A toy brand that sells science kits through a large retail chain needs a joystick-controlled robotic arm kit for children of ten and up. The child builds it at a table with a cross-head screwdriver. Two joysticks then steer it to pick up small things and set them down elsewhere. The brand sells it as a lesson in mechanisms: nothing is programmed, and a child should be able to follow how drive reaches each movement.

Four movements are powered: turning, raising, reaching out and gripping. What the arm carries must stay level while it moves, and the arm must stay where it is when the sticks are let go. Children will hold it still and drive it against its ends, and neither may break it. Broken leads are the brand's commonest complaint about moving toys, so no lead may flex in play. The kit is used dry and indoors, and must pass EN 71-1 and EN 62115.

The chain reopens the price every year and expects it to fall. We aim at €15 ex works, without cells, and need a cost that keeps falling with experience.

| Target | Value |
|---|---|
| Volume | 50,000 kits a year |
| Payload | 50 g, at any reach |
| Reach, turning axis to finger tips | at least 320 mm |
| Turning range | at least 240° |
| Speed | turning at least 20°/s, arm joints at least 8°/s |
| Width of object gripped | up to 50 mm |
| Footprint of the base | at most 340 × 185 mm |
| Mass with cells | at most 1.1 kg |
| Supply | 3 V from two IEC R20 (D) cells, each up to 34.2 mm across and 61.5 mm long |
| Stability | no tipping with the payload at full reach, in any direction |

---

**What the load and the child ask**

The payload weighs only 0.49 N. The arm's own weight and a child's hand matter more. So I size the drive for lifting, and let slipping parts set the greatest load that the motor can put on a piece.

**One motor or four**

Four motors in the base, each with a reversing switch, would need fewer gears. They would also add three motors and four switches at prices I can't work down, and they would hide the lesson in wiring. One motor that always runs, steered by gears, puts the money into small mouldings whose cost falls with cycle time. The price aim decides for one motor.

It is a size 260 can motor, taken at 1.5 mN m and 7,000 rpm. Spur and crown gears reduce it 53.2 to 1 to two upright shafts. A ratchet clutch sits 36.4 to 1 below the motor. Its spring, pressed in 5.2 mm at 0.90 N/mm, gives 4.7 N. On 45° dogs at 6.25 mm radius that slips at 1.45 × 4.7 × 6.25 = 42.6 mN m. The motor offers 1.5 × 36.4 = 55 mN m before losses, so the clutch slips before the motor stalls.

**Eight commands from two sticks**

Sliding a gear into mesh would clash, because the motor never stops. Each axis instead has a planetary selector whose teeth are always in mesh, with 12 sun, 12 planet and 36 ring teeth. Stopping its ring turns the output at 4 to 1; stopping its carrier turns it backward at 3 to 1. With both free, the axis stands.

A rocking anchor drops a pallet into one of 12 notches. Each stick leans 10°: sideways it moves one anchor through a plate and lever, fore and aft another through a link and rod. I give the 4 to 1 direction to raising the upper arm and the forearm. The other has three quarters of the torque and runs a third faster.

**Power through a turning joint**

Motors on the arm would need leads through the turntable. Three nested shafts rise through its hub instead, each turning an upright worm. No lead goes up the arm.

Each worm has one start, module 0.8 and a 4.8 mm pitch radius, so its lead angle is atan(0.8 / 9.6) = 4.8°. It locks while friction stays above about 0.08, which saves a brake. The price is efficiency, which I take as 20%.

When the clutch slips, a selector's sun gets 42.6 × 40/52 × 38/20 = 62.3 mN m. At the shoulder and the crank that gives 62.3 × 4 × 16.0 × 0.2 = 0.80 N m. I count on 0.64. On a 12 mm sector the slip load is 67 N, or 167 N if a slippery worm nears 50%, which tries to lift the platform off the turntable's tub. Two of the screw posts therefore stand beside the loaded bearings.

**Keeping the turntable still**

The nested shafts also push the turntable round: 62 × 4 × 62/38 / 8.6 = 47 mN m at its drive shaft. Plain spur gears would let it creep. A worm here would need its shaft laid across the upright gear train.

I use a spring wrapped on a fixed drum. A push from the turntable winds it tight, and the driving wheel's finger opens it either way. I estimate a hold of 175 mN m, still to be tested.

**An arm that carries its load level**

A powered wrist would be a fifth axis. Two parallelograms do the work with plain links: a levelling link of 136 mm beside the upper arm, and a front rod of 138 mm beside the forearm. A crank on the turntable moves the forearm by a push rod, so the forearm's own drive doesn't weigh on the elbow.

Full reach is 7.5 + 136 cos 20.5° + 138 cos 25.5° + 115 = 374 mm, with the hand set level. The elbow works hardest with the upper arm near 45° and the forearm level. There the crank acts on about 49 mm and the forearm's tail on only 19 mm. The payload needs 0.49 N × 0.138 m × 2.5 = 0.17 N m. With the arm's own weight I estimate 0.4 N m, against 0.64. For the shoulder I estimate at most 0.3 N m, against 0.48 in its weaker direction.

**Gripping at the far end**

The grip drive runs through the arm on shafts and three crown gears of 30 teeth, each with pinions of 10. Equal ratios let the crown gears keep their attitude as the hand does, so moving the arm doesn't open the claws.

A second slip coupling gives 1.45 × 6.1 N × 4.3 mm = 38 mN m, or 115 mN m at the wrist wheel. Its pin, at 7.5 mm radius, pulls the stem with about 15 N. The stem moves 11.7 mm while each pad moves 29 mm, so a claw presses with about 3 N on average, before friction.

Open, the claws stand near their links' dead centre. A heel on each, 0.2 mm above the crossbar's fork floor, lands before they can pass it.

**Mouldings and bar**

At 50,000 kits, injection moulding suits almost everything. The four selectors share five moulds, and the 24 planets a kit make 1.2 million a year. Housings and the arm's links are ABS, and most housing walls are 1.5 to 1.9 mm. Most gears are acetal, which runs on ABS and steel without bearings. Planets are nylon, to run against acetal.

The two sectors are glass-filled nylon. Even spread over their full 6 mm width, 67 N gives 67 / (6 × 0.8 × 0.36) = 39 MPa at the tooth root, and 167 N gives 97. Moist, the material breaks near 110 MPa, so the true contact must be worked out, and the teeth made coarser, with a thicker worm to keep its lead angle, if they fail. Brass gears would cost more and use up the mass limit.

The steel drive shafts are 3 mm hexagon bar, sawn and chamfered. The section is its own key, and 11 shafts need only seven lengths. A hexagon makes a poor journal, so each runs on the round hubs of the mouldings that it carries.

**Cells and leads**

The cells lie end to end across the rear, in a bore of 34.6 mm. That fixes the width at 165 mm, leaves the length to the gears and puts 280 g far behind the arm. The caps have captive screws in brass inserts.

A small board carries the two switches, a resettable fuse, and transistors that block reversed cells. The battery plug has two ways and the motor plug three, so they can't be swapped.

**Building and service**

Our works solders and does the heavy pressing. The child lays in the floor gears, then the selectors, gear deck, battery tube and sticks, and closes the base. The turntable, nested shafts and worms follow. The arm goes on as one group, and its axle and push rod come last. All screws that the child turns have cross recesses. The pitch clamp turns by hand.

**Check against the brief**

- Payload 50 g: met by calculation in lifting; grip on smooth objects to be tested.
- Reach 320 mm: met, 374 mm.
- Turning 240°: met, 270° between lugs.
- Speed: met. The turntable makes 28°/s against 20, and the shoulder 12°/s against 8. The forearm falls to about 9.5°/s at its slowest place, nearly folded. Axes driven together share one motor's power.
- Object 50 mm: met, 57.8 mm between open pads.
- Footprint: met, 303 × 165 mm against 340 × 185.
- Mass 1.1 kg: to be weighed. I worked toward 880 g; the pieces add up to an estimated 960 g.
- Supply: met, with 2 × 1.5 V, a 34.6 mm bore against 34.2, and 138 mm between the caps for 123 mm of cells.
- Stability: to be tested. Sideways is worst: the cells resist with 0.28 kg × 65 mm = 18 kg mm, the payload tips with 0.05 × 328 = 16. The rest of the base must balance the arm, with little to spare. That sum must be finished before release; a shortfall needs a wider pedestal foot.
- Level load, no flexing leads: met by layout.
- A drive that children can follow: to be tried with them; side windows show the sticks' linkage.
- Staying put: to be tested, since worms and spring both rely on friction. A creeping worm needs a smaller lead angle, a slipping spring more turns.
- Abuse: to be tested. Two slipping couplings limit what the motor can do, but nothing limits a hand that forces a locked joint. The shoulder and crank need slip couplings, or sums that show they bear it.
- EN 71-1 and EN 62115: to be tested.
- Price: €15 isn't shown, and needs a full costing. Its yearly fall is served by the single motor, shared selector moulds, plain bearings and sawn bar.

Two limits stay open, and I have still to ask the brand about them. The upper arm can rise fully only with the forearm raised, because a lug stops the elbow before two pinions meet. And with the forearm level or higher, the wrist plate can meet the step in the front rod, which ends the movement there. That contact isn't a planned stop: the step must be cut back, or shown to bear the slip load.

design.py (build123d, millimetres) builds the pieces and their assembly, and ends with product, the parts list, where each made piece names the folder of its shop programs. Its other words: bodies: what moves as one, the first standing still; joins: how the copies of a body hold; joints: a tree, each at 0 in the pose drawn; stops: copies that meet at the end of a range; loops: pins that close a linkage; couples: gears, screws, belts and cables; followers: pushed along until they touch; springs: their two ends; cables: drawn only; order: each copy with the way it comes from, and how far; show: about six seconds of the product at work; yearly: how many are made in a year; spec: the ratings, loads, sizes and flows of such a product; drives: what moves each axis; tools: tool points with their payload. Part 1 of 4:

FILE: design.py
"""Kit: one motor, four planetary selectors, a palletiser arm and a two-claw gripper."""
from math import acos, atan2, cos, degrees, dist, hypot, pi, radians, sin, sqrt, tan

from build123d import *


def polar(radius, angle, about=(0, 0)):
    return about[0] + radius * cos(radians(angle)), about[1] + radius * sin(radians(angle))


def heading(a, b):
    return degrees(atan2(b[1] - a[1], b[0] - a[0]))


def crossing(a, from_a, b, from_b, hand):
    """The point at these distances from a and b, left (1) or right (-1) of the line from a to b."""
    span = dist(a, b)
    return polar(from_a, heading(a, b) + hand * degrees(acos((from_a**2 + span**2 - from_b**2) / (2 * from_a * span))), a)


# Moulding and fits. "n" is the distance from the middle plane toward the near side (-y).
DRAFT, WALL, LEAD_IN = 0.6, 1.6, 0.3
PLAY, GAP, PRESS, BITE = 0.1, 0.2, 0.04, 0.1  # on a running radius, between faces, on a pressed radius, at ribs and knurls
HEX, AXLE, JOURNAL = 3, 3, 6.4  # steel hexagon shafts, steel dowels, moulded journals
HEX_CLEAR, HUB_R, HUB_LENGTH, END_FLOOR = 1.9, 2.8, 4, 0.8  # a hexagon's room to turn, the round hubs that it runs on, the floor that it is pressed to
SMALL_PILOT, SMALL_CLEAR, SMALL_HEAD = 0.88, 1.25, 2.4  # radii for the 2.3 mm tapping screw
PILOT, CLEAR, HEAD = 1.0, 1.4, 2.7  # radii for the 2.6 mm tapping screw

# Gears
MODULE, FINE, COARSE, PRESSURE_ANGLE = 0.8, 0.6, 1.0, 20
PINION_Z, FIRST_Z, CROWN_Z, CROWN_PINION_Z, CLUTCH_Z = 10, 28, 30, 12, 52
MIDDLE_Z, MIDDLE_PINION_Z, SUN_DRIVE_Z = 40, 20, 38
SUN_Z, PLANET_Z, RING_Z, OUTPUT_Z, NOTCHES = 12, 12, 36, 38, 12
TUBE_Z, WHEEL_Z, SLEW_SHAFT_Z, IDLER_Z, SLEW_Z = 62, 30, 31, 33, 86
TOP_Z = {"shoulder": 55, "elbow": 55, "grip": 61}
WORM_PINION_Z = {"shoulder": 18, "elbow": 18, "grip": 12}
WORM_R, WORM_JOURNAL = 4.8, 2


def centres(teeth_a, teeth_b, module=MODULE):
    return module * (teeth_a + teeth_b) / 2


# Base
SOLE, FLOOR, SPLIT, SHELF, WING_SPLIT = 2, 3.8, 24.3, 15, 27.5
BODY_HALF, BOX_HALF, BOX_FROM, BOX_FULL, SEAM = 25, 38.7, 179.5, 200, 255  # widths
SIDE_WALL = 1.9
DECK = (37, 38.8)
ROOF = ((0, 54.6), (135, 52), (216, 47.2))  # the top line of the covers
REAR_SEAM = ((6.6, SPLIT), (15.6, 55))
MIDDLE_SEAMS = (((62.3, SPLIT), (62, 39), (57.3, 44), (57, 56)), ((129.7, SPLIT), (130, 37), (134.7, 42), (135, 56)))
AXIS = (260, 0)
PEDESTAL_FOOT, PEDESTAL_TOP, PEDESTAL_HEIGHT, FOOT_RING, SLEW_BORE = 41, 37.2, 45, 42.5, 20
PEDESTAL_CEILING = PEDESTAL_HEIGHT - 1.9
PEDESTAL_SCREWS, NOSE_SCREW, NOSE_SEAT = ((199, 0), (211, 0)), (298.3, 0), 2.5
WING_FROM, WING_TO, WING_HALF, WINDOW_TO, FRAME_TO, FRAME_CATCH = 171, 252, 57.4, 212.5, 226, 219.3
WING_POST, DECK_TOWER, TRAY_PEGS, FRAME_SCREW = (184, 38), (243, 31.5), ((192.5, 34.2), (235, 37.75)), 222
CAP_TOWERS, COVER_TOWERS, FRONT_COVER_SCREWS = ((9.5, -13), (9.5, 13)), ((72, 0), (118, 0)), ((186, -12), (186, 12))
CAP_TOWER_TOP, COVER_TOWER_TOP, TOWER_FLOOR = 36, 40, 1.6
PLUG = (171.5, 15)

# Battery tube for two IEC R20 (D) cells end to end
TUBE, TUBE_BORE, TUBE_R, TUBE_HALF = (36, 24.5), 17.4, 19.3, 66
CELL_D, CELL_LENGTH = 33.2, 61.5
RED_RING, CAP_FACE, CAP_SCREWS_R, LATCH_R = 3, 82.5, 21.6, 24.3
RING_PEGS, RETAINER = ((11.3, 16.6), (-11.3, -16.6)), 0.5
TUBE_EARS = ((13.3, 0), (58.7, 0))
BOARD, BOARD_Z, BOARD_THICK = (17, 56, 13), 45, 1.2  # from x, to x, half width
BOARD_SCREWS, REAR_COVER_SCREWS, COVER_BOSS_TOP = ((20.5, 9.5), (51.5, -9.5)), ((51, -17.5), (51, 17.5)), 49.5
BATTERY_PLUG, MOTOR_PLUG = (23.4, -7.5), (49.6, 6)  # on the board
PLUG_PITCH = 2  # JST PH: two ways for the battery, three for the motor with the middle one dead, so that the leads can't be swapped
LEAD, LEAD_GRIP = 1.3, (6.5, 22.8)
BUTTON, SAFETY, BUTTON_TRAVEL, SAFETY_TRAVEL = (24.7, 0), (38, 0), 1.2, 2

# Joysticks
STICK, BALL_Z, BALL_R, TILT = (95, 52), 30.3, 7.5, 10
POST_OFFSET, POST_R, POST_FOOT, POST_LENGTH = 21.2, 2.25, 11.5, 23.5
RING_TOP, WASHER_SEAT, CUP_SCREWS, HANDLE_FOOT, HANDLE_TOP = 41, 39.7, 13, 46, 89.3
STEM_R, SPRING_SEAT, STEM_TOP = 2.8, 58, 66
PLATE, SLIDER, LEVER = (12.3, 15.3), (5.6, 8.1), (15.5, 17.5)  # heights
PLATE_LAND, SLIDER_LAND, POD_RIB_TOP, POD_RIB = 0.8, 1, 11, 1.3  # the narrow lands that the stem bears on, and the ribs under each stick
BLADE_N, GUIDE_N, ROD_N = (36, 39.4), (40, 46), (48.8, 53)
GUIDE, GUIDE_R, GUIDE_PEGS = (151, 29.2), 15, ((162.3, 21.3), (157.5, 17.6))
LEVER_PIVOT, LEVER_AXLE = (145, 17.5), 11

CROSS_SHAFT = (145, SPLIT)
MOTOR = polar(centres(PINION_Z, FIRST_Z), 40, CROSS_SHAFT)
MOTOR_FACE, MOTOR_SCREW_R, MOTOR_SCREW_ANGLE, CROWN_PINION = 21.2, 8, 130, 14.3
LOW, HIGH = (4.1, 6.5), (7.3, 9.7)  # the two levels of the floor gears
CROWN = (CROSS_SHAFT[0], 0)
CLUTCH = (CROWN[0] + centres(CROWN_PINION_Z, CLUTCH_Z), 0)
MIDDLE = (CLUTCH[0] + centres(CLUTCH_Z, MIDDLE_Z), 0)
CLUTCH_TOP, MIDDLE_TOP = 17, HIGH[1] + GAP

# Planetary selectors
SUN = {side: crossing(MIDDLE, centres(MIDDLE_PINION_Z, SUN_DRIVE_Z), AXIS, centres(OUTPUT_Z, TUBE_Z), side) for side in (-1, 1)}
# Every piece of a selector lies on the one below it, and the upper selector on a washer that the lower sun carries.
BRAKE_WEB, PLANET_ROOM, OUTPUT_WEB, PLANET_WIDTH, PLANET_PIN = 2.4, 3.2, 1.4, 2.9, 1.25
PLANET_CIRCLE, PLANET_LEVELS = centres(SUN_Z, PLANET_Z, FINE), (BRAKE_WEB, BRAKE_WEB + PLANET_ROOM + OUTPUT_WEB)
UNIT_HEIGHT = 2 * (BRAKE_WEB + PLANET_ROOM) + OUTPUT_WEB
OUTPUT_TEETH, SUN_LENGTH, WASHER = (PLANET_LEVELS[1] - PLAY, UNIT_HEIGHT - BRAKE_WEB - 0.4), UNIT_HEIGHT + 0.3, 0.8
THRUST_BOSS, SHAFT_FOOT, LOWER_TIER = 6.8, 4.7, 10.1
UPPER_TIER = LOWER_TIER + SUN_LENGTH + WASHER
UNITS = {"slew": (-1, LOWER_TIER), "grip": (1, LOWER_TIER), "shoulder": (-1, UPPER_TIER), "elbow": (1, UPPER_TIER)}
BRAKE_R, NOTCH_R, PALLET_GAP, PALLET_LEVELS = 14.3, 12.1, 0.95, (0.15, 2)
ANCHOR_SPAN, ANCHOR_ANGLE, PALLET_ANGLE, ANCHOR_HUB = 19.4, 198, 42, (UPPER_TIER - LOWER_TIER - UNIT_HEIGHT) / 2
ANCHOR = polar(ANCHOR_SPAN, ANCHOR_ANGLE, SUN[-1])
ROD_PIN, LEVER_PIN = (200.5, -42.5), (191.2, -LEVER_PIVOT[1])
TUBE_GEAR = {"grip": (13, 15.7), "elbow": (26.7, 29.4), "shoulder": (30.8, 33.5)}
TOP_GEAR = {"shoulder": (47.2, 49.4), "elbow": (50.1, 52.3), "grip": (53, 54.9)}
TUBE_KEY = {"elbow": 5.6, "shoulder": 8.6}
NEST = {"elbow": (4.2, 23), "shoulder": (7, 28.4)}  # radius and height of the pilot on which each tube gear sits
TUBE_FLOAT, TOP_JOURNAL = 0.6, 2.5

# Turntable
IDLER = polar(centres(IDLER_Z, SLEW_Z), 231.7, AXIS)
SLEW_SHAFT = crossing(SUN[-1], centres(OUTPUT_Z, SLEW_SHAFT_Z), IDLER, centres(PINION_Z, IDLER_Z), -1)
SLEW_LEVEL, SLEW_SCREWS_R, SLEW_LUG, TABLE_BOSS = (39.2, 42.8), 13, 9, 61.7
TABLE_SCREWS = ((34, 0), (12, 26), (-15, 36))  # at the front, and beside the bearings of the shoulder's and the elbow's sector
# The turntable's no-back: a spring wound on a fixed drum, its two ends bent outward
DRUM_R, DRUM, CUP, CUP_TOP, SLEW_WHEEL = 6.3, (4.8, 11.6), (7.7, 9.7), 13.4, (17.2, 20)
WRAP_WIRE, WRAP_PITCH, WRAP_TURNS, WRAP_GAP, TANG_BEND, TANG, TANG_PLAY = 0.8, 0.85, 6, 38, 1.2, 1.7, 0.7
TABLE_R, TUB_FLOOR, TUB_RIM, PLATFORM_TOP = 45, (45.2, 47), 60.2, 65.3
EARS, EAR_SCREW_R, EAR_TAB = ((115, 22, 54, 65.3), (180, 16, 51, 63), (245, 22, 54, 65.3)), 47.4, 1.4  # angle, width, from z, to z

# Arm, in the side view: (x, z)
SHOULDER, CRANK_AXIS, POST = (267.5, 69), (237, 69), (237, 81)
UPPER_ARM, FOREARM, TAIL, CRANK, FRONT_BAR = 136, 138, 41.5, 51, 30.5
UPPER_ANGLE, FORE_ANGLE, CRANK_ANGLE, FRONT_ANGLE, HAND_ANGLE = 62.5, -58.3, 102.5, 66.4, 13
ELBOW = polar(UPPER_ARM, UPPER_ANGLE, SHOULDER)
WRIST = polar(FOREARM, FORE_ANGLE, ELBOW)
BRACKET_REAR = polar(UPPER_ARM, UPPER_ANGLE, POST)
BRACKET_FRONT, WRIST_PIN = polar(FRONT_BAR, FRONT_ANGLE, ELBOW), polar(FRONT_BAR, FRONT_ANGLE, WRIST)
KNUCKLE, TAIL_END = polar(CRANK, CRANK_ANGLE, CRANK_AXIS), polar(-TAIL, FORE_ANGLE, ELBOW)
PUSH_ROD = dist(KNUCKLE, TAIL_END)
RANGE = {"slew": (-135, 135), "shoulder": (-42, 18), "elbow": (-20, 40), "grip": (0, 103)}

# Layers of the arm, as n
ROOT_N, CHEEK_N, HEAD_N, BACK_N = (7, 9), (12.2, 15), (6.3, 9.1), (8.3, 11.9)
TAIL_N, BAR_N, BRACKET_N, CRANK_N = (0.4, 4.6), (4.9, 9.1), (9.4, 11.9), (9.4, 12.4)
POST_N, LINK_TOP_N, LINK_N, BLOCK_N, FAR_BLOCK_N = (15, 19), (16.3, 19.3), (19.3, 22.3), (18.5, 22.5), (30.8, 34.8)
PLATE_N, FORK_N, CUFF_N, NOSE_RIB_N = (10.6, 12.6), (12.9, 15.4), 17, 6.2
WHEEL_PLANE, WHEEL_WIDTH, SECTOR_WIDTH, SECTOR_HALF, SPIGOT = 16.2, 4, 6, 72, 9
SECTOR_ANGLE = {"shoulder": 6, "elbow": -6}
WORM_SPAN = MODULE * WHEEL_Z / 2 + WORM_R
WORM_CIRCLE = centres(TOP_Z["grip"], WORM_PINION_Z["grip"])
WORM = {name: (x + WORM_SPAN, side * sqrt(WORM_CIRCLE**2 - (x + WORM_SPAN - AXIS[0]) ** 2))
        for name, x, side in (("grip", SHOULDER[0], -1), ("shoulder", SHOULDER[0], 1), ("elbow", CRANK_AXIS[0], 1))}
WORM_THREAD, HOOD_TOP = (63.3, 71), 73
WORM_SHAFT_FOOT, CROWN_KEY = 48.6, 6
CAP_R, CAP_HEIGHT, PIVOT_R, PIVOT_SUNK, PIVOT_FLOOR = 8.75, 5.5, 3, 1.5, 2.7
ARM_SCREWS, ARM_REAR_SCREW = ((48.5, -4.1), (48.5, 4.1)), (86, 4.1)
FOREARM_LUGS, LUG_SCREW = (42, 53.5, 83.3, 91), 7.9
FOLD, FOLD_LUG = (51, 134), 30  # least and most angle between the arms, and half the lug that stops them
COUPLING_FROM, COUPLING_LENGTH, COUPLING_HUB, SPRING_WALL, DOG_GAP = 58.1, 9.6, 3.6, 79.4, 0.8
UPPER_SHAFT_FROM, UPPER_PINION, FOREARM_PINION, WRIST_PINION, PINION_WIDTH = 11, UPPER_ARM - 19.2, 12.7, FOREARM - 18.3, 5  # along their links
COUPLING_FLOOR, FOREARM_PINION_FLOOR, PINION_HUB = 5.4, 6.6, 10  # where the shafts end in them, and the arm pinions' hubs

# Wrist and gripper: u along the stem from the wrist axis, w out from the stem
STEM_OFFSET, NOSE, HUB_FRONT, PITCH_RANGE = 19, (22.6, 25.1), 35.6, 100
GRIP_CRANK, CRANK_PIN, GRIP_OPEN, GRIP_END = 7.5, 1.8, 37, 148  # the pin's slot ends well short of both dead centres
BOLT_HEAD, SLEEVE_TOP, NUT_SEAT = 5, 17.1, 18.3  # the pitch clamp's M2.5 bolt and nut
HUB_PIN, CLAW_TAIL, CLAW_PIN, CLAW_TIP = (28.7, 16.5), (53.3, 24.5), (69.5, 21), 114.8
BLADE_HALF, FORK, CROSSBAR, YOKE_N = 1.9, (2.1, 4.1), (65.7, 73.2), (6.6, 10.3)
FORK_FLOOR, HEEL = 16.6, 1.7  # the floor of the crossbar's forks, and the sole of the claw's heel over it
WRIST_SCREWS, STAY_N, STEM_TAIL = ((21.5, 0), (21.5, 7.5)), 2, (-8.6, -5.4)


# Sketches and features

CUT, KEEP = Mode.SUBTRACT, Mode.INTERSECT
SIDE = Rot(90, 0, 0)  # lays a sketch in the side view, with its z toward the near side
FLIP = Rot(180, 0, 0)
ALONG_X = Plane.YZ.location


def outline(*corners):
    """A polygon; a third number rounds that corner."""
    ends = []
    for before, corner, after in zip(corners[-1:] + corners, corners, corners[1:] + corners):
        point = Vector(*corner[:2])
        if len(corner) < 3:
            ends.append([point])
            continue
        back, on = (Vector(*before[:2]) - point).normalized(), (Vector(*after[:2]) - point).normalized()
        half, radius = acos(back.dot(on)) / 2, corner[2]
        ends.append([point + back * radius / tan(half), point + (back + on).normalized() * (radius / sin(half) - radius), point + on * radius / tan(half)])
    edges = []
    for here, then in zip(ends, ends[1:] + ends):
        edges += [Edge.make_three_point_arc(*here)] if len(here) > 1 else []
        edges.append(Edge.make_line(here[-1], then[0]))
    face = Face(Wire(edges))
    return face if face.normal_at().Z > 0 else -face


def symmetric(*half):
    """A polygon that is the same on both sides of x."""
    return outline(*half, *((x, -y, *r) for x, y, *r in reversed(half) if y))


def rect(x0, x1, y0, y1, radius=None):
    return outline(*((x, y, radius) if radius else (x, y) for x, y in ((x0, y0), (x1, y0), (x1, y1), (x0, y1))))


def disc(radius, at=(0, 0)):
    return Face(Wire.make_circle(radius, Plane((*at, 0))))


def slot(a, b, width):
    way, r = heading(a, b), width / 2
    round_a, round_b = [polar(r, way + k, a) for k in (90, 180, 270)], [polar(r, way + k, b) for k in (-90, 0, 90)]
    return Face(Wire([Edge.make_three_point_arc(*round_a), Edge.make_line(round_a[2], round_b[0]), Edge.make_three_point_arc(*round_b), Edge.make_line(round_b[2], round_a[0])]))


def hexagon(flats, *corner):
    return outline(*((*polar(flats / sqrt(3), 60 * k), *corner) for k in range(6)))


def knurl(radius, teeth):
    return outline(*(polar(radius + (-0.05 if k % 2 else BITE), 180 * k / teeth) for k in range(2 * teeth)))


def fan(inner, outer, start, end, about=(0, 0)):
    arc = lambda r, angles: Edge.make_three_point_arc(*(polar(r, a, about) for a in angles))
    spoke = lambda a, radii: Edge.make_line(*(polar(r, a, about) for r in radii))
    angles = (start, (start + end) / 2, end)
    return Face(Wire([spoke(start, (inner, outer)), arc(outer, angles), spoke(end, (outer, inner)), arc(inner, angles[::-1])]))


def around(shape, count, start=0):
    return [Rot(0, 0, start + 360 * k / count) * shape for k in range(count)]


def prism(sketch, z0, z1, draft=None):
    """The sketch at z0, extruded to z1 and narrowing that way by the draft, which walls of up to 3 mm go without."""
    draft = (DRAFT if abs(z1 - z0) > 3.001 else 0) if draft is None else draft
    solids = []
    for face in (f for s in (sketch if isinstance(sketch, list) else [sketch]) for f in s.faces()):
        solid = extrude(Pos(0, 0, z0) * face, abs(z1 - z0), dir=(0, 0, z1 - z0), mode=Mode.PRIVATE, clean=False).solid()
        walls = [f for f in solid.faces() if abs(f.normal_at().Z) < 0.5]
        solids.append(solid.draft(walls, Plane((0, 0, z0), z_dir=(0, 0, z1 - z0)), draft) if draft else solid)
    return solids[0] if len(solids) == 1 else Compound(solids)


def pad(sketch, z0, z1, draft=None):
    add(prism(sketch, z0, z1, draft).solids())


def pocket(sketch, mouth, bottom, draft=None):
    add(prism(sketch, mouth, bottom, draft).solids(), mode=CUT)


def across(profile, n0=-100, n1=100):
    """A profile of the side view, extruded across."""
    return SIDE * prism(profile, n0, n1, 0)


def along(profile, x0, x1):
    """A profile in (y, z), extruded along x."""
    return ALONG_X * prism(profile, x0, x1, 0)


def turned(*profile, at=(0, 0)):
    """A profile in (radius, z), revolved."""
    return Pos(*at) * revolve(SIDE * outline(*profile), Axis.Z, mode=Mode.PRIVATE).solid()


def drafted(z0, z1):
    return abs(z1 - z0) * tan(radians(DRAFT)) if abs(z1 - z0) > 3.001 else 0


def hole(radius, mouth, bottom, *places, draft=True):
    """Cored holes with a lead-in; the radius holds at the bottom."""
    wide, step = radius + draft * drafted(mouth, bottom), LEAD_IN if bottom > mouth else -LEAD_IN
    add([turned((0, mouth), (wide + LEAD_IN, mouth), (wide, mouth + step), (radius, bottom), (0, bottom), at=at) for at in places or [(0, 0)]], mode=CUT)


def bearing(radius, low, high):
    """A long bore, cored from both ends."""
    for mouth in (low, high):
        hole(radius, mouth, (low + high) / 2)


def peg(radius, root, tip, *places, draft=True):
    """Round pegs with a lead-in; the radius holds at the root."""
    slim, step = radius - draft * drafted(root, tip), LEAD_IN if tip > root else -LEAD_IN
    add([turned((0, root), (radius, root), (slim, tip - step), (slim - LEAD_IN, tip), (0, tip), at=at) for at in places or [(0, 0)]])


def ribbed_peg(radius, root, tip, *places):
    """Pegs with six crush ribs, for holes of this radius."""
    peg(radius + PRESS / 2, root, tip, *places)
    ribs = around(symmetric((radius - 0.3, 0.4), (radius + BITE, 0.15)), 6)
    pad([Pos(*at) * rib for at in places or [(0, 0)] for rib in ribs], root, tip + (0.5 if root > tip else -0.5))


def tight_section():
    """A bore for the hexagon bar, whose corners bite into it as a knurl does."""
    return hexagon(HEX - 2 * PRESS, 0.35)


def tight_hexagon(mouth, bottom, at=(0, 0), grip=None):
    """A deep one is a sliding fit but for the grip at its bottom."""
    inward = 1 if bottom > mouth else -1
    pocket(Pos(*at) * tight_section(), mouth, bottom, 0)
    if grip:
        pocket(Pos(*at) * hexagon(HEX + 0.02 + 2 * drafted(mouth, bottom - inward * grip), 0.1), mouth, bottom - inward * grip)
    add(turned((0, mouth), (HEX_CLEAR, mouth), (HEX_CLEAR - 0.5, mouth + inward * 0.5), (0, mouth + inward * 0.5), at=at), mode=CUT)


def socket(flats, mouth, bottom, draft=None):
    """A hexagon bore with a lead-in; the size holds at the bottom."""
    wide = flats + 2 * drafted(mouth, bottom) * (draft is None)
    pocket(hexagon(wide), mouth, bottom, draft)
    pocket(hexagon(wide + 0.8), mouth, mouth + (0.45 if bottom > mouth else -0.45), 45)


def spigot(flats, root, tip):
    """A hexagon peg with a lead-in."""
    land = tip + (0.4 if root > tip else -0.4)
    pad(hexagon(flats), root, land, 0)
    pad(hexagon(flats), land, tip, 35)


def side_core(profile, deep, way, reach=70):
    """The steel for a hole across the mould: from n = deep out to the near (1) or far (-1) side, widening with draft."""
    return SIDE * prism(profile, deep, deep + way * reach, -DRAFT)


def tower(at, top):
    """A hollow screw tower, which a screw enters from below."""
    pad(disc(4.5, at), FLOOR, top)
    hole(HEAD, SOLE, top - TOWER_FLOOR, at)
    pocket(disc(CLEAR, at), top, top - TOWER_FLOOR)


def gear(teeth, module=MODULE, addendum=None, dedendum=1.25, backlash=0.11):
    """Involute teeth, the first on +x; backlash in modules."""
    pitch = module * teeth / 2
    base, root = pitch * cos(radians(PRESSURE_ANGLE)), pitch - dedendum * module
    tip, foot = pitch + module * (addendum or (1 if teeth < 17 else 0.85)), max(base, root)
    involute = lambda angle: tan(angle) - angle
    half = lambda r: degrees((pi / 2 - backlash) / teeth + involute(radians(PRESSURE_ANGLE)) - involute(acos(min(1, base / r))))
    flank, edges = (foot, (foot + tip) / 2, tip), []
    for middle in (360 * k / teeth for k in range(teeth)):
        rise, fall = [polar(r, middle - half(r)) for r in flank], [polar(r, middle + half(r)) for r in flank[::-1]]
        start, end = polar(root, middle - half(foot)), polar(root, middle + half(foot))
        edges += [Edge.make_line(start, rise[0])] if root < foot else []
        edges += [Edge.make_three_point_arc(*rise), Edge.make_line(rise[2], fall[0]), Edge.make_three_point_arc(*fall)]
        edges += [Edge.make_line(fall[2], end)] if root < foot else []
        edges.append(Edge.make_line(end, polar(root, middle + 360 / teeth - half(foot))))
    return Face(Wire(edges))


def toothed(teeth, z0, z1, module=MODULE):
    pad(gear(teeth, module), z0, z1, 0)


def spokes(inner, outer, z0, z1, count=6):
    pocket(around(fan(inner, outer, 9, 360 / count - 9), count), z1, z0, 0)


def face_teeth(module, pitch_z, way, outer):
    """The teeth of a crown gear whose pitch plane is at pitch_z; they point up (1) or down (-1), the first on +x."""
    sections = []
    for r in (14.3, 15, outer / module):
        slope = tan(acos(min(1, 15 / r * cos(radians(PRESSURE_ANGLE)))))
        half = lambda up: max(0.15, r / 15 * 5 * (pi / 20 - 0.0149 + slope - atan2(slope, 1)) - 0.12 - (up - 5 + r / 3) * slope)
        sections.append(Wire.make_polygon([(r * module, hand * min(half(up), 1.12) * module, pitch_z + way * up * module) for hand, up in ((-1, -1.25), (-1, 0.75), (1, 0.75), (1, -1.25))]))
    add(around(Solid.make_loft(sections, ruled=True), CROWN_Z))


def ratchet(inner, outer, z, height):
    """Six dogs with 45 degree ramps that mesh with those of a like piece, turned over, and ride up under overload."""
    tooth = lambda r: Wire.make_polygon([(r, y, z + up) for y, up in ((-r * 0.26 - 0.3, 0), (-r * 0.26 + height - 0.4, height - 0.1), (r * 0.26 - height + 0.4, height - 0.1), (r * 0.26 + 0.3, 0))])
    add(around(Solid.make_loft([tooth(inner), tooth(outer)], ruled=True), 6, 15))


def turbine_cap(at, z, way):
    """The dished, vaned cap of a main pivot, standing on the face at z."""
    up = lambda height: z + way * height
    add(turned((0, z), (CAP_R, z), (CAP_R - 0.06, up(CAP_HEIGHT - 0.5)), (CAP_R - 0.55, up(CAP_HEIGHT)), (7.1, up(CAP_HEIGHT)), (3.8, up(2.8)), (0, up(2.8)), at=at))
    vane = across(outline((4.2, up(2.8)), (7.1, up(2.8)), (7.1, up(CAP_HEIGHT - 0.2)), (4.2, up(4))), -0.5, 0.5)
    add([Pos(*at) * v for v in around(vane, 8, 10)])


def cap_core(at, back, z, way):
    """Cores a turbine cap out from the back."""
    add(turned((4.2, back), (7.1, back), (7, z + way * 3.5), (4.3, z + way * 1.3), at=at), mode=CUT)


def grooves(x0, x1, width, ribs, face, depth):
    """The gaps between the ribs of a ribbed bar."""
    gap = (width - 1.1 * ribs) / (ribs - 1)
    pocket([rect(x0, x1, y, y + gap) for y in (-width / 2 + 1.1 + k * (gap + 1.1) for k in range(ribs - 1))], face, face - depth)


def pivot_seat(at, face, sunk=PIVOT_SUNK):
    """The seat of a pivot pin in the rear link of a joint, with the hole for its screw."""
    hole(PIVOT_R + 0.05, face, face - sunk, at)
    pocket(disc(CLEAR, at), face - sunk, face - PIVOT_SUNK - PIVOT_FLOOR)


# Housings of the base

def both(point):
    return (point[0], -point[1]), point


def stick_posts(side):
    return [(STICK[0] + x, side * STICK[1] + y) for x in (-POST_OFFSET, POST_OFFSET) for y in (-POST_OFFSET, POST_OFFSET)]


def motor_screws():
    return [polar(hand * MOTOR_SCREW_R, MOTOR_SCREW_ANGLE, MOTOR) for hand in (1, -1)]


def chassis_plan(inset=0):
    return symmetric((inset, BODY_HALF - inset, 3 - inset), (BOX_FROM + 0.28 * inset, BODY_HALF - inset), (BOX_FULL + 0.28 * inset, BOX_HALF - inset), (SEAM - GAP + inset, BOX_HALF - inset))


def chassis_side_cores():
    """The windows for the yellow plates and the holes for the guides, the plug and the motor"""
    window = rect(STICK[0] - 7.3, STICK[0] + 7.3, PLATE[0] - 0.15, PLATE[1] + 0.15)
    inner = BODY_HALF - SIDE_WALL - 0.5
    cores = [(side_core(window, way * inner, way), way) for way in (1, -1)]
    cores += [(side_core(disc(1.47, at), way * (MOTOR_FACE - 0.5), way), way) for at in GUIDE_PEGS for way in (1, -1)]
    cores += [(side_core(disc(1.1, at), MOTOR_FACE - 0.5, 1), 1) for at in motor_screws()]
    return cores + [(side_core(disc(2.98, PLUG), inner, 1), 1)]


def lead_notch():
    """Each battery lead is pushed down into a slit that grips it."""
    return across(Pos(LEAD_GRIP[0], SPLIT) * Rot(0, 0, 90) * symmetric((-2.4, LEAD / 2), (-0.6, LEAD / 2 + 0.02), (1, 2)))


def make_chassis():
    with BuildPart() as chassis:
        rear_of_pedestal = fan(FOOT_RING - WALL, FOOT_RING, 98, 262, AXIS)
        pad([chassis_plan(), disc(CUP[1] + 2.2, SLEW_SHAFT), disc(PEDESTAL_FOOT - 2.3, AXIS), fan(30, FOOT_RING, 98, 262, AXIS), slot((290, 0), NOSE_SCREW, 4.8), rect(TUBE[0] - 10, TUBE[0] + 10, -62, 62, 6)], SOLE, FLOOR)
        pad(rear_of_pedestal, SOLE, 0)
        for side in (-1, 1):
            stick, post = (STICK[0], side * STICK[1]), (WING_POST[0], side * WING_POST[1])
            root = rect(STICK[0] - POST_OFFSET - 3, STICK[0] + POST_OFFSET + 3, *sorted((side * 20, side * (STICK[1] - 9))))
            web = rect(STICK[0] - POST_OFFSET - 2, STICK[0] - 14, *sorted((side * 20, side * (STICK[1] + POST_OFFSET))))
            pad([disc(21, stick), slot(post, (post[0], side * 20), 7.4), *(slot(stick, at, 7.4) for at in stick_posts(side)), root, web], SOLE, FLOOR)
            pad([disc(3, (x, side * y)) for x, y in TRAY_PEGS], SOLE, FLOOR)
        pad(chassis_plan() - chassis_plan(SIDE_WALL), FLOOR, SPLIT)
        add(across(outline((BOX_FROM - 0.2, SPLIT), (BOX_FROM, SHELF), (SEAM, SHELF), (SEAM, SPLIT))), mode=CUT)
        # the bay and the drum of the turntable's no-back, with the slew shaft's lower journal
        pad(disc(CUP[1] + 2.2, SLEW_SHAFT) - chassis_plan(1), FLOOR, SHELF)
        pocket(disc(CUP[1] + 0.7, SLEW_SHAFT), SHELF, FLOOR)
        pad(disc(DRUM_R + WRAP_WIRE, SLEW_SHAFT), FLOOR, DRUM[0])
        peg(DRUM_R, *DRUM, SLEW_SHAFT, draft=False)
        peg(3.3, DRUM[1], DRUM[1] + 7.4, SLEW_SHAFT)
        hole(DRUM_R - 1.9, SOLE, DRUM[1] - 1.8, SLEW_SHAFT)
        hole(1.6, DRUM[1] - 1.8, DRUM[1] + 5.8, SLEW_SHAFT)
        pad([disc(3, at) for place in TRAY_PEGS for at in both(place)], FLOOR, SHELF)  # the trays are pressed into these
        hole(1.5, SHELF, SHELF - 6, *(at for place in TRAY_PEGS for at in both(place)))
        hole(1.4, SOLE, SHELF - 7.5, *(at for place in TRAY_PEGS for at in both(place)))
        motor_wall = outline((149, FLOOR), (164.8, FLOOR), (164.3, 33), (161.5, 38.5), (155, 42.3), (149.5, 42.3))
        add(across(motor_wall) & prism(rect(140, 170, -BODY_HALF + 1.2, -MOTOR_FACE + 0.13), FLOOR, 43, 0.55))
        add(across(outline((MOTOR[0] - 3.3, 44), (MOTOR[0] - 3.2, MOTOR[1] - 3.15, 3.1), (MOTOR[0] + 3.2, MOTOR[1] - 3.15, 3.1), (MOTOR[0] + 3.3, 44))), mode=CUT)
        pad([rect(TUBE[0] - 9, TUBE[0] + 9, y - 0.8, y + 0.8) for y in (-56, 56)], FLOOR, 7.5)
        add([across(disc(TUBE_R + PLAY, TUBE)), lead_notch()], mode=CUT)
        add(across(outline((141.6, SPLIT + 1), (141.7, 20.98, 3.2), (148.3, 20.98, 3.2), (148.4, SPLIT + 1))), mode=CUT)

        # under the joysticks; ribs run right across the base and tie their posts to the walls
        ribs = ((-POST_OFFSET - 0.8, POST_OFFSET), (-6, -9), (6, -9), (POST_OFFSET, -POST_OFFSET))
        pad([rect(STICK[0] + x - POD_RIB / 2, STICK[0] + x + POD_RIB / 2, -STICK[1] - reach, STICK[1] + reach) for x, reach in ribs], FLOOR, POD_RIB_TOP)
        for side in (-1, 1):
            stick = (STICK[0], side * STICK[1])
            pad(disc(19, stick) - disc(17.4, stick), FLOOR, 8.3)
            pocket(rect(STICK[0] - 20, STICK[0] + 20, stick[1] - 4.45, stick[1] + 4.45), 8.3, SLIDER[0] - 0.4)
            pad([rect(x, x + 5, stick[1] - 5.8, stick[1] + 5.8) for x in (81, 108)], FLOOR, SLIDER[0] - PLAY)
            pad([rect(x, x + 5, stick[1] + y, stick[1] + y + 1.5) for x in (81, 108) for y in (-5.8, 4.3)], SLIDER[0] - PLAY, 8.3)
            for at, top in (*((at, POST_FOOT) for at in stick_posts(side)), ((WING_POST[0], side * WING_POST[1]), DECK[0] - POST_LENGTH)):
                seat = top - 7.4
                add(turned((0, FLOOR), (3.6, FLOOR), (3.55, seat + 1), (2.6, seat + 2.2), (2.5, top), (0, top), at=at))
                hole(SMALL_HEAD - 0.1, SOLE, seat, at)
                hole(SMALL_CLEAR, top, seat, at)

        # bearings, posts and towers of the gearbox
        for places, radius, top, seat in (([CROWN], 3, HIGH[0] - GAP, 3), (both(LEVER_PIVOT), 3.2, LEVER[0], LEVER_AXLE)):
            pad([disc(radius, at) for at in places], FLOOR, top)
            hole(AXLE / 2 - PRESS / 2, top, seat, *places, draft=False)
        pad([disc(2.9, at) for at in both(ANCHOR)], FLOOR, LOWER_TIER - ANCHOR_HUB)
        hole(AXLE / 2 - 0.03, LOWER_TIER - ANCHOR_HUB, 3, *both(ANCHOR))  # the gear deck holds the other end of these axles
        hole(1.7, SOLE, LEVER_AXLE - 1.2, *both(LEVER_PIVOT))
        pad([disc(4.5, at) for at in (CLUTCH, MIDDLE)], FLOOR, LOW[0] - PLAY)
        peg(2, FLOOR, HIGH[1], CLUTCH)
        peg(2.3, FLOOR, MIDDLE_TOP, MIDDLE)
        hole(SMALL_PILOT - 0.02, MIDDLE_TOP, FLOOR, MIDDLE)
        pad([disc(4.8, at) for at in (*SUN.values(), AXIS)], FLOOR, THRUST_BOSS)
        hole(JOURNAL / 2 + PLAY, THRUST_BOSS, FLOOR, *SUN.values(), AXIS)
        for at, top in (*((at, CAP_TOWER_TOP) for at in CAP_TOWERS), *((at, COVER_TOWER_TOP) for at in COVER_TOWERS), *((at, DECK[0] - 7) for at in both(DECK_TOWER))):
            tower(at, top)
        for at in TUBE_EARS:
            pad(disc(2.8, at), FLOOR, TUBE[1])
            hole(PILOT, TUBE[1], 16, at)
            hole(1.3, SOLE, 14.5, at)
        pocket(rect(NOSE_SCREW[0] - 2.6, NOSE_SCREW[0] + 3, -3, 3), SOLE, NOSE_SEAT)
        pocket(disc(SMALL_CLEAR, NOSE_SCREW), FLOOR, SOLE)
        for x in (seam[0][0] for seam in MIDDLE_SEAMS):  # the covers' seams run on down the walls and under the floor
            pocket([rect(x - 0.6, x + 0.6, y - 1, y + 1) for y in (-BODY_HALF - 0.3, BODY_HALF + 0.3)], SPLIT, SOLE)
            pocket(rect(x - 0.5, x + 0.5, -BODY_HALF - 0.1, BODY_HALF + 0.1), SOLE, SOLE + 0.6)
        add([core for core, way in chassis_side_cores()], mode=CUT)
    return chassis.part


def roof(x):
    (x0, z0), (x1, z1) = ROOF[:2] if x < ROOF[1][0] else ROOF[1:]
    return z0 + (z1 - z0) * (x - x0) / (x1 - x0)


def cover_body(inset=0):
    """The three white covers as one solid; with an inset, the room under them."""
    with BuildPart() as body:
        pad(rect(-5, ROOF[2][0] - inset, -BODY_HALF + inset, BODY_HALF - inset), SPLIT, 60)
        ridge, half = ROOF[1], BODY_HALF - 3.25 - 0.41 * inset
        section = Pos(ridge[0], 0, ridge[1] - inset) * ALONG_X * outline((-half, 0), (half, 0), (half + 50, -50), (-half - 50, -50))
        for x, z in ROOF[::2]:
            slope = Vector(300, 0, 300 * (z - ridge[1]) / (x - ridge[0]))
            add(Solid.extrude(Pos(-slope) * section, 2 * slope), mode=KEEP)
    return body.part


def between_seams(rear, front):
    return across(outline(*((x + 0.15, z) for x, z in rear), *((x - 0.15, z) for x, z in reversed(front))))


def make_rear_cover():
    with BuildPart() as cover:
        add(cover_body() - cover_body(WALL))
        add(between_seams(REAR_SEAM, MIDDLE_SEAMS[0]), mode=KEEP)
        add(across(disc(TUBE_R + PLAY, TUBE)), mode=CUT)
        for at in REAR_COVER_SCREWS:
            pad(disc(3.9, at), roof(at[0]) - 1, COVER_BOSS_TOP)
            hole(SMALL_HEAD, 54, COVER_BOSS_TOP + 1.5, at)
            pocket(disc(SMALL_CLEAR, at), COVER_BOSS_TOP + 1.5, COVER_BOSS_TOP)
        pocket([disc(3.05, BUTTON), rect(SAFETY[0] - 3, SAFETY[0] + 3 + SAFETY_TRAVEL, -2.3, 2.3)], 54.8, 51.8)
    return cover.part


def make_middle_cover():
    with BuildPart() as cover:
        add(cover_body() - cover_body(WALL))
        add(between_seams(*MIDDLE_SEAMS), mode=KEEP)
        for at in COVER_TOWERS:
            pad(disc(2.8, at), roof(at[0]) - 1, COVER_TOWER_TOP)
            hole(PILOT, COVER_TOWER_TOP, roof(at[0]) - WALL, at)
        for side in (-1, 1):
            ribs = [rect(x, x + 1.4, *sorted((side * (BODY_HALF + 0.05), side * (BODY_HALF + 1.7)))) for x in (79, 82.3, 85.6)]
            pad(ribs, SPLIT, 8)
            pad([rect(x, x + 1.4, *sorted((side * (BODY_HALF - 0.5), side * (BODY_HALF + 1.7)))) for x in (79, 82.3, 85.6)], SPLIT, 29.8)
    return cover.part


def make_front_cover():
    with BuildPart() as cover:
        add(cover_body() - cover_body(WALL))
        add(between_seams(MIDDLE_SEAMS[1], ((220, SPLIT), (220, 56))), mode=KEEP)
        add(across(outline((WING_FROM - 0.4, SPLIT), (220, SPLIT), (220, DECK[1]), (WING_FROM - 0.2, DECK[1]))), mode=CUT)
        add(across(outline((141.6, SPLIT - 1), (141.7, 27.62, 3.2), (148.3, 27.62, 3.2), (148.4, SPLIT - 1))), mode=CUT)
        add(across(outline((147, SPLIT), (165.2, SPLIT), (164.6, 33.2), (161.8, 38.8), (155.1, 42.7), (148.8, 42.7), (148.6, 26.5), (147.05, 26.5)), 20, 30), mode=CUT)
        pocket(rect(205, 220, -18.5, 18.5), DECK[1], DECK[1] + 2.1)
        for at in FRONT_COVER_SCREWS:
            pad(disc(3.9, at), roof(at[0]) - 1, 44)
            hole(SMALL_HEAD, 50, 45.5, at)
            pocket(disc(SMALL_CLEAR, at), 45.5, 44)
    return cover.part


def rear_cap_body(inset=0):
    with BuildPart() as body:
        pad(symmetric((inset, BODY_HALF + 0.3 - inset, 3 - inset), (25, BODY_HALF + 0.3 - inset)), SPLIT, 60)
        add(across(outline((-1, 0), (26, 0), (26, 57.6 - inset), (6.5 + 0.7 * inset, 52 - 0.85 * inset), (-1 + 1.1 * inset, 35.5))), mode=KEEP)
    return body.part


def make_rear_cap():
    with BuildPart() as cap:
        add(rear_cap_body() - rear_cap_body(WALL))
        add(between_seams(((-5, SPLIT), (-5, 56)), (REAR_SEAM[0], (15.9, 56))), mode=KEEP)
        for at in CAP_TOWERS:
            add(prism(disc(2.75, at), 54, CAP_TOWER_TOP) & rear_cap_body(0.6))
            hole(PILOT, CAP_TOWER_TOP, 50, at)
    return cap.part


def pedestal_body():
    return turned((0, 0), (PEDESTAL_FOOT, 0), (PEDESTAL_TOP, PEDESTAL_HEIGHT), (0, PEDESTAL_HEIGHT), at=AXIS)


def tongue_body():
    return prism(symmetric((195, 10, 3), (212, 18), (231, 18)), DECK[1], PEDESTAL_HEIGHT)


def make_pedestal():
    deck = PEDESTAL_CEILING
    with BuildPart() as pedestal:
        add(pedestal_body())
        add(across(outline((290, 0), (AXIS[0] + FOOT_RING + 0.1, 0), (AXIS[0] + FOOT_RING - 0.1, 13), (298.5, 15.5), (290, 15.5))) & prism(rect(280, 310, -4.6, 4.6), 0, 16))
        add(turned((0, 0), (PEDESTAL_FOOT - WALL, 0), (PEDESTAL_TOP - 1.45, deck), (0, deck), at=AXIS), mode=CUT)
        add(across(outline((200, 0), (SEAM + 0.5, 0), (SEAM, deck), (200, deck))), mode=CUT)
        add(prism(rect(AXIS[0] + 35.4, AXIS[0] + 42, -3.2, 3.2), deck, FLOOR, 0.55) & pedestal_body())
        pocket(slot((290, 0), NOSE_SCREW, 5.2), 0, FLOOR)
        hole(SMALL_PILOT - 0.04, FLOOR, 16, NOSE_SCREW)
        # the tongue that is screwed to the gear deck
        tongue = outline((195, DECK[1]), (220.2, DECK[1]), (220.4, deck), (230, deck), (230, PEDESTAL_HEIGHT), (218.5, PEDESTAL_HEIGHT), (218.3, DECK[1] + 1.8), (195, DECK[1] + 1.8))
        add(across(tongue) & tongue_body())
        pocket([disc(CLEAR, at) for at in PEDESTAL_SCREWS], DECK[1] + 1.8, DECK[1])
        hole(SLEW_BORE + 0.22, PEDESTAL_HEIGHT, deck, AXIS)
        pocket(disc(14.4, IDLER), PEDESTAL_HEIGHT, deck)
    return pedestal.part


def wing_edge(inset=0):
    """The plan of the two side housings."""
    return symmetric((WING_FROM - inset, WING_HALF - inset), (WING_TO - inset, WING_HALF - inset, 14 - inset), (WING_TO - inset, BOX_HALF - inset), (SEAM - GAP + inset, BOX_HALF - inset))


def wing_walls():
    return (wing_edge() - wing_edge(1.7)) & rect(WINDOW_TO, SEAM, -60, 60)


def wing_bevel(z, way):
    """What is taken off the outer edge of a side housing, from the face at z."""
    edge = symmetric((WINDOW_TO - 10, WING_HALF), (WING_TO, WING_HALF, 14), (WING_TO, BOX_HALF + 1), (WING_TO, 0))
    corner = rect(FRAME_TO, WING_TO + 1, BOX_HALF + 1, 60)
    return [prism(side, z, z + 1.2 * way) - prism(edge, z + 1.2 * way, z, 40) for side in (corner, FLIP * corner)]


def make_gear_deck():
    with BuildPart() as deck:
        pad(wing_edge() - disc(24, AXIS), DECK[0], DECK[1])
        add(wing_bevel(DECK[1], -1), mode=CUT)
        pad(fan(18, 25, RANGE["slew"][1] + SLEW_LUG, 360 + RANGE["slew"][0] - SLEW_LUG, AXIS), *DECK)  # stops the turntable
        pad(wing_walls(), DECK[0], WING_SPLIT)
        add(across(outline((FRAME_SCREW - 3.4, WING_SPLIT), (FRAME_SCREW + 3.4, WING_SPLIT), (FRAME_SCREW + 3.3, 31.7), (FRAME_SCREW - 3.3, 31.7))), mode=CUT)
        collar = [fan(PEDESTAL_TOP + 0.75, PEDESTAL_TOP + 2.3, a, b, AXIS) for a, b in ((98, 148), (246.5, 262))]
        pad(collar, DECK[1], PEDESTAL_HEIGHT - 0.3)
        pad([fan(PEDESTAL_TOP - 1, PEDESTAL_TOP + 2.3, a, b, AXIS) for a, b in ((98, 130), (230, 262))], DECK[0], DECK[1])
        pocket(disc(14.3, IDLER), PEDESTAL_HEIGHT, DECK[1], 0)
        # bearings and bosses
        hole(JOURNAL / 2 + PLAY, *DECK, *SUN.values())
        pocket([disc(3.2, at) for at in both(ANCHOR)], DECK[0], DECK[0] + 0.25)
        hole(AXLE / 2 + 0.05, DECK[0] + 0.25, DECK[1], *both(ANCHOR))
        hole(5.05, DECK[0], DECK[1], SLEW_SHAFT)
        peg(1.8, DECK[0], SLEW_WHEEL[1] + GAP, polar(8.5, -10, SLEW_SHAFT))  # keeps the slew wheel down
        for at in (*both(DECK_TOWER), *PEDESTAL_SCREWS):
            pad(disc(2.7, at), DECK[0], DECK[0] - (7 if at[0] > 220 else 5))
        hole(PILOT, DECK[0] - 7, DECK[0] + 0.5, *both(DECK_TOWER))
        hole(PILOT, DECK[1], DECK[0] - 5, *PEDESTAL_SCREWS)
        pad([disc(2.5, at) for at in FRONT_COVER_SCREWS], DECK[1], 44)
        hole(SMALL_PILOT, 44, DECK[0], *FRONT_COVER_SCREWS)
        pad(disc(1.9, (WING_FROM + 0.1, 0)), *DECK)
        peg(1.8, DECK[0], CLUTCH_TOP + 3, (WING_FROM + 0.1, 0))  # keeps the clutch on its post
        pad(disc(5, IDLER), DECK[1], SLEW_LEVEL[0] - PLAY)
        peg(2.5, DECK[1], 44.6, IDLER)
        hole(SMALL_PILOT, 44.6, DECK[0], IDLER)
        pocket([disc(SMALL_CLEAR, at) for at in both(WING_POST)], DECK[1], DECK[0])
    return deck.part


def tray(slew_bay):
    """The near side housing's lower half; only its outside is in sight."""
    floor, pegs = SHELF + 1.8, [(x, -y) for x, y in TRAY_PEGS]
    inner = outline((WING_FROM, -27.6), (BOX_FROM + 1.5, -27.6), (BOX_FROM + 1.5, -24.3), (BOX_FULL + 0.4, -BOX_HALF + 1.7), (SEAM, -BOX_HALF + 1.7), (SEAM, -70), (WING_FROM, -70))
    with BuildPart() as half:
        pad([wing_edge() & inner, *(disc(2.8, at) for at in pegs)], floor, SHELF)
        add(wing_bevel(SHELF, 1), mode=CUT)
        pad(wing_walls() & inner, floor, WING_SPLIT)
        pad(rect(FRAME_SCREW - 3.2, FRAME_SCREW + 3.2, -WING_HALF + 0.12, -WING_HALF + 1.58), WING_SPLIT, 31.5)
        add(across(outline((FRAME_SCREW - 1.4, 32), (FRAME_SCREW - 1.3, WING_SPLIT - 1.3), (FRAME_SCREW + 1.3, WING_SPLIT - 1.3), (FRAME_SCREW + 1.4, 32))), mode=CUT)
        pad(outline((WING_FROM, -27.6), (182, -27.6), (194, -35), (193.2, -36.5), (181.5, -29.3), (WING_FROM + 1.7, -29.3), (WING_FROM + 1.7, -34), (WING_FROM, -34)), floor, DECK[0])
        hole(POST_R + 0.1, SHELF, floor, (WING_POST[0], -WING_POST[1]))
        ribbed_peg(1.52, SHELF, SHELF - 5, *pegs)
        if slew_bay:
            pocket(disc(CUP[1] + 0.4, SLEW_SHAFT), SHELF, floor)
            pocket(disc(MODULE * SLEW_SHAFT_Z / 2 + 1.2, SLEW_SHAFT) & rect(WINDOW_TO - 1, 230, -60, -50), WING_SPLIT, floor)
    return half.part


def make_near_tray():
    return tray(True)


def make_far_tray():
    with BuildPart() as half:
        add(mirror(tray(False), Plane.XZ, mode=Mode.PRIVATE))
    return half.part


def make_side_frame():
    back, face = WING_HALF, WING_HALF + 5.6
    edge = lambda inset: symmetric((WING_FROM + 1 - inset, 12.5 - inset), (FRAME_TO - inset, 12.5 - inset, 7 - inset))
    window = symmetric((WING_FROM - 5, 9.8), (WINDOW_TO, 9.8, 5))
    with BuildPart() as frame:
        pad(edge(0) - window, face - WALL, face)
        pad(edge(0) - edge(1.5), face - WALL, back)
        pad(slot((FRAME_SCREW, 0), (FRAME_SCREW + 1, 0), 4.8), face - WALL, back)
        catch = outline((FRAME_CATCH - 5, 2.6), (FRAME_CATCH - 5, -2.6, 1.2), (FRAME_CATCH + 5, -2.6, 1.2), (FRAME_CATCH + 5, 2.6))
        pad(catch, face, face + 1.4)
        pocket(rect(FRAME_CATCH - 3, FRAME_CATCH + 3, -0.5, 3), face + 1.4, face + 0.5)
        hole(SMALL_PILOT, back, face - 0.3, (FRAME_SCREW, 0))
    return frame.part


def make_grease_plug():
    with BuildPart() as plug:
        add(turned((0, 0), (7.5, 0), (7.5, 1.5), (7, 2), (0, 2)))
        ribbed_peg(3, 0, -2.2)
        hole(1.6, -2.2, 0)
        pocket(rect(-8, 8, -0.5, 0.5), 2, 1.3)
    return plug.part


# Battery tube and electrics

def cap_screws():
    return [polar(CAP_SCREWS_R, 45 + 90 * k) for k in range(4)]


def battery_tube_side_cores():
    cores = [(side_core(disc(TUBE_BORE - 0.1, TUBE), 0, way, 90), way) for way in (1, -1)]
    holes = [(1.47, at, 5) for at in cap_screws()] + [(0.98, at, 3.5) for at in RING_PEGS]
    return cores + [(Pos(TUBE[0], 0, TUBE[1]) * side_core(disc(r, (x, way * z)), way * (TUBE_HALF - deep), way), way) for r, (x, z), deep in holes for way in (1, -1)]

def make_battery_tube():
    half = CAP_SCREWS_R / sqrt(2) + 2.8
    with BuildPart() as tube:
        add(across(disc(TUBE_R, TUBE), -TUBE_HALF + 2, TUBE_HALF - 2))
        for way in (1, -1):
            flange = rect(TUBE[0] - 20, TUBE[0] + 20, *sorted((way * (TUBE_HALF - 6), way * TUBE_HALF)))
            square = outline(*((TUBE[0] + x, TUBE[1] + z, *r) for x, z, *r in ((-TUBE_R - 0.3, 0), (-half, -half, 2.8), (0, -TUBE_R - 0.3), (half, -half, 2.8), (TUBE_R + 0.3, 0), (half, half, 2.8), (0, TUBE_R + 0.3), (-half, half, 2.8))))
            add([across(square) & prism(flange, TUBE[1], TUBE[1] + up) for up in (20, -20)])
        # ears and bosses
        pad(slot(*TUBE_EARS, 6.4), TUBE[1], TUBE[1] + 2)
        pocket([disc(CLEAR, at) for at in TUBE_EARS], TUBE[1] + 2, TUBE[1])
        for places, top in ((BOARD_SCREWS, BOARD_Z), (REAR_COVER_SCREWS, COVER_BOSS_TOP)):
            pad([disc(2.5, at) for at in places], 29, top)
            hole(SMALL_PILOT - 0.02, top, 38, *places)
        add([core for core, way in battery_tube_side_cores()], mode=CUT)
    return tube.part


def make_battery_ring():
    with BuildPart() as ring:
        pad([disc(22), *(disc(2.8, at) for at in cap_screws()), slot((0, 0), (LATCH_R, 0), 6)], 0, RED_RING)
        hole(TUBE_BORE + 0.4, RED_RING, 0)
        pocket([disc(1.15, at) for at in cap_screws()], RED_RING, 0)
        pocket([disc(2.1, at) for at in cap_screws()], RED_RING, RED_RING - RETAINER - 0.3)  # room for the washers that keep the screws in the cap
        ribbed_peg(1, 0, -3, *RING_PEGS)  # the ring stays on the tube when the cap comes off
        pad(disc(2.4, (LATCH_R, 0)), 0, -3.4)
        hole(SMALL_PILOT, RED_RING, -3.4, (LATCH_R, 0))
    return ring.part


def make_battery_cap():
    top = CAP_FACE - TUBE_HALF - RED_RING
    with BuildPart() as cap:
        add(turned((0, 0), (19.35, 0), (19.3, 2), (18.92, 2), (18.8, top - 1), (17.8, top), (0, top)))
        pad([slot(polar(19, 45 + 90 * k), at, 5.6) for k, at in enumerate(cap_screws())], 0, 2, 1)
        pad(rect(18, LATCH_R - 3.9, -2.5, 2.5), 0, 1.9)  # the tab under the latch
        add(turned((11, 0), (17.3, 0), (17.15, top - 3.4), (16, top - 1.8), (11.15, top - 1.8)), mode=CUT)
        pocket(around(outline((17.7, -0.9), (21, -2.6), (21, 2.6), (17.7, 0.9)), 8, 22.5), top, top - 3, 1)
        pocket([disc(SMALL_HEAD, at) for at in cap_screws()], top, 2, -DRAFT)
        pocket([disc(1.15, at) for at in cap_screws()], 2, 0)
        pocket(disc(14.2) - disc(13.2), top, top - 0.4)
        pocket(outline(*(polar(9.6 if k % 2 else 8.4, 6 * k) for k in range(60))), top, top - 3, 1)
        hole(7.6, top - 3, 2)
        hole(5.1, 2, 0)
        pocket(rect(-20, -16, -LEAD / 2, LEAD / 2), 0, 2.2)  # grips the lead
    return cap.part


def make_battery_plug():
    top = CAP_FACE - TUBE_HALF - RED_RING - 2.5
    with BuildPart() as plug:
        add(turned((0, 0), (4.7, 0), (5, 0.3), (5, 2), (7.5, 2), (7.4, top - 0.6), (6.8, top), (0, top)))
        pocket(disc(3.8) - disc(2.3), 0, top - 2.2)
        hole(SMALL_PILOT, 0, top - 2.2)
        pocket(rect(-8, 8, -0.5, 0.5), top, top - 1)
    return plug.part


def make_cap_latch():
    """A turn button: it holds the cap down on its spring while the screws go in, and frees it after half a turn."""
    with BuildPart() as latch:
        pad(disc(3.4), 0, 2)
        pad(outline((-4.8, -2), (-2.4, -4.5, 1), (3.6, -3.4, 1.5), (3.6, 3.4, 1.5), (-2.4, 4.5, 1), (-4.8, 2)) - disc(2.4), 2, 3.6)
        pocket(disc(SMALL_CLEAR), 2, 0)
    return latch.part


def make_contact():
    """A coil spring contact on its plate; it presses on the cell."""
    length = TUBE_HALF + RED_RING - CELL_LENGTH + 0.3
    with BuildPart() as contact:
        pad([disc(9), rect(-14, 0, -1.5, 1.5)], 0, -0.4)
        add(turned((6.2, -0.4), (7, -0.4), (3.6, -length), (2.8, -length)))
        pocket(disc(SMALL_CLEAR), 0, -0.4)
    return contact.part


def make_cell():
    with BuildPart() as cell:
        add(turned((0, 0), (CELL_D / 2, 0, 1), (CELL_D / 2, CELL_LENGTH - 1.5, 1), (4.5, CELL_LENGTH - 1.5), (4.5, CELL_LENGTH), (0, CELL_LENGTH)))
    return cell.part


def make_board():
    with BuildPart() as board:
        pad(rect(BOARD[0], BOARD[1], -BOARD[2], BOARD[2], 1.5), 0, BOARD_THICK)
        pocket([disc(SMALL_CLEAR, at) for at in BOARD_SCREWS], BOARD_THICK, 0)
    return board.part


def make_power_switch():
    with BuildPart() as body:
        pad(rect(-2.9, 2.9, -2.9, 2.9), 0, 3.4, 0)
        pocket(rect(-1.05, 1.05, -1.05, 1.05), 3.4, 3 - BUTTON_TRAVEL)
    return body.part


def make_power_plunger():
    with BuildPart() as plunger:
        pad(rect(-1, 1, -1, 1), 3, 7.5, 0)
    return plunger.part


def make_button():
    with BuildPart() as button:
        add(turned((0, 0), (3.8, 0), (3.8, 1), (2.75, 1), (2.7, 5.1), (2.4, 5.5), (0, 5.5)))
        pocket(rect(-0.98, 0.98, -0.98, 0.98), 0, 2.7)
    return button.part


def make_safety_switch():
    with BuildPart() as body:
        pad(rect(-4.3, 4.3, -2, 2), 0, 3.5, 0)
        pocket(rect(-0.8 - SAFETY_TRAVEL / 2, 0.8 + SAFETY_TRAVEL / 2, -0.8, 0.8), 3.5, 2)
    return body.part


def make_safety_knob():
    with BuildPart() as knob:
        pad(rect(-0.75, 0.75, -0.75, 0.75), 2.05, 6.8, 0)
    return knob.part


def make_safety_slider():
    with BuildPart() as slider:
        pad(rect(-5.5, 5.5, -3.2, 3.2), 0, 1)
        pad(rect(-2.5, 2.5, -2, 2), 1, 4)
        pocket([rect(x - 0.5, x + 0.5, -2, 2) for x in (-1, 1)], 4, 3.6)
        pocket(rect(-0.73, 0.73, -0.73, 0.73), 0, 2.4)
    return slider.part


def make_motor():
    """Size 260 can, its face at z = 0 and its shaft toward +z."""
    with BuildPart() as can:
        add(turned((0, -29.2), (5, -29.2), (5, -26.9), (11.9, -26.9, 0.8), (11.9, 0, 0.8), (3.1, 0), (3.1, 1.6), (0, 1.6)))
        pad([rect(x - 0.2, x + 0.2, 6, 8.5) for x in (-4, 4)], -26.9, -29.2)
        pocket(disc(1.03), 1.6, -10, 0)
        pocket([disc(1, polar(r, MOTOR_SCREW_ANGLE)) for r in (MOTOR_SCREW_R, -MOTOR_SCREW_R)], 0, -3.5, 0)
    return can.part


def make_motor_shaft():
    with BuildPart() as shaft:
        peg(1, -9.95, 9.3, draft=False)
        pad(knurl(1, 10), 5.3, 8.3)
    return shaft.part


# Joysticks and their linkage

def mirrored(part, plane):
    with BuildPart() as twin:
        add(mirror(part, plane, mode=Mode.PRIVATE))
    return twin.part


def ball(radius):
    return Pos(0, 0, BALL_Z) * Solid.make_sphere(radius)


def make_stick():
    with BuildPart() as stick:
        add(ball(BALL_R))
        for way in (1, -1):  # cored from both ends
            add(turned((0, BALL_Z + way), (4.9, BALL_Z + way), (5, BALL_Z + way * 8), (0, BALL_Z + way * 8)), mode=CUT)
        peg(STEM_R, BALL_Z, STEM_TOP)
        peg(1.92, BALL_Z, SLIDER[0] + 0.2)
        hole(SMALL_PILOT, STEM_TOP, STEM_TOP - 8)
    return stick.part


def make_stick_handle():
    waist = 62
    with BuildPart() as handle:
        add(turned((0, HANDLE_FOOT), (5.6, HANDLE_FOOT), (6, HANDLE_FOOT + 0.5), (7.2, waist), (7.5, HANDLE_TOP), (0, HANDLE_TOP)))
        flute = lambda z, r: Wire.make_polygon([(r, 0, z), (r + 1, -0.9, z), (r + 1, 0.9, z)])
        add(around(Solid.make_loft([flute(SPRING_SEAT - 2, 6.8), flute(HANDLE_TOP, 7.2)], ruled=True), 8, 22.5), mode=CUT)
        hole(4.3, HANDLE_FOOT, SPRING_SEAT)
        hole(STEM_R - drafted(BALL_Z, STEM_TOP) + 0.03, SPRING_SEAT, STEM_TOP)
        hole(5.3, HANDLE_TOP, STEM_TOP + 2)
        pocket(disc(5.3) - disc(3.8), STEM_TOP + 2, SPRING_SEAT + 2)
        pocket(disc(SMALL_CLEAR), STEM_TOP + 2, STEM_TOP)
    return handle.part


def make_stick_cap():
    with BuildPart() as cap:
        add(turned((0, 0), (7.5, 0), (7.4, 2.2), (6.5, 3.2), (0, 3.2)))
        peg(5.3 + drafted(HANDLE_TOP, STEM_TOP + 2) + 2 * PRESS, 0, -3)
        hole(4.1, -3, 1.4)
    return cap.part


def make_centring_washer():
    """Its rim rides on the ring when the stick leans, and the spring sets it flat again."""
    with BuildPart() as washer:
        pad(disc(8.5), WASHER_SEAT, RING_TOP)
        peg(3.75, RING_TOP, HANDLE_FOOT + 2)
        hole(STEM_R - drafted(BALL_Z, HANDLE_FOOT + 2) + PLAY, WASHER_SEAT, HANDLE_FOOT + 2)
    return washer.part
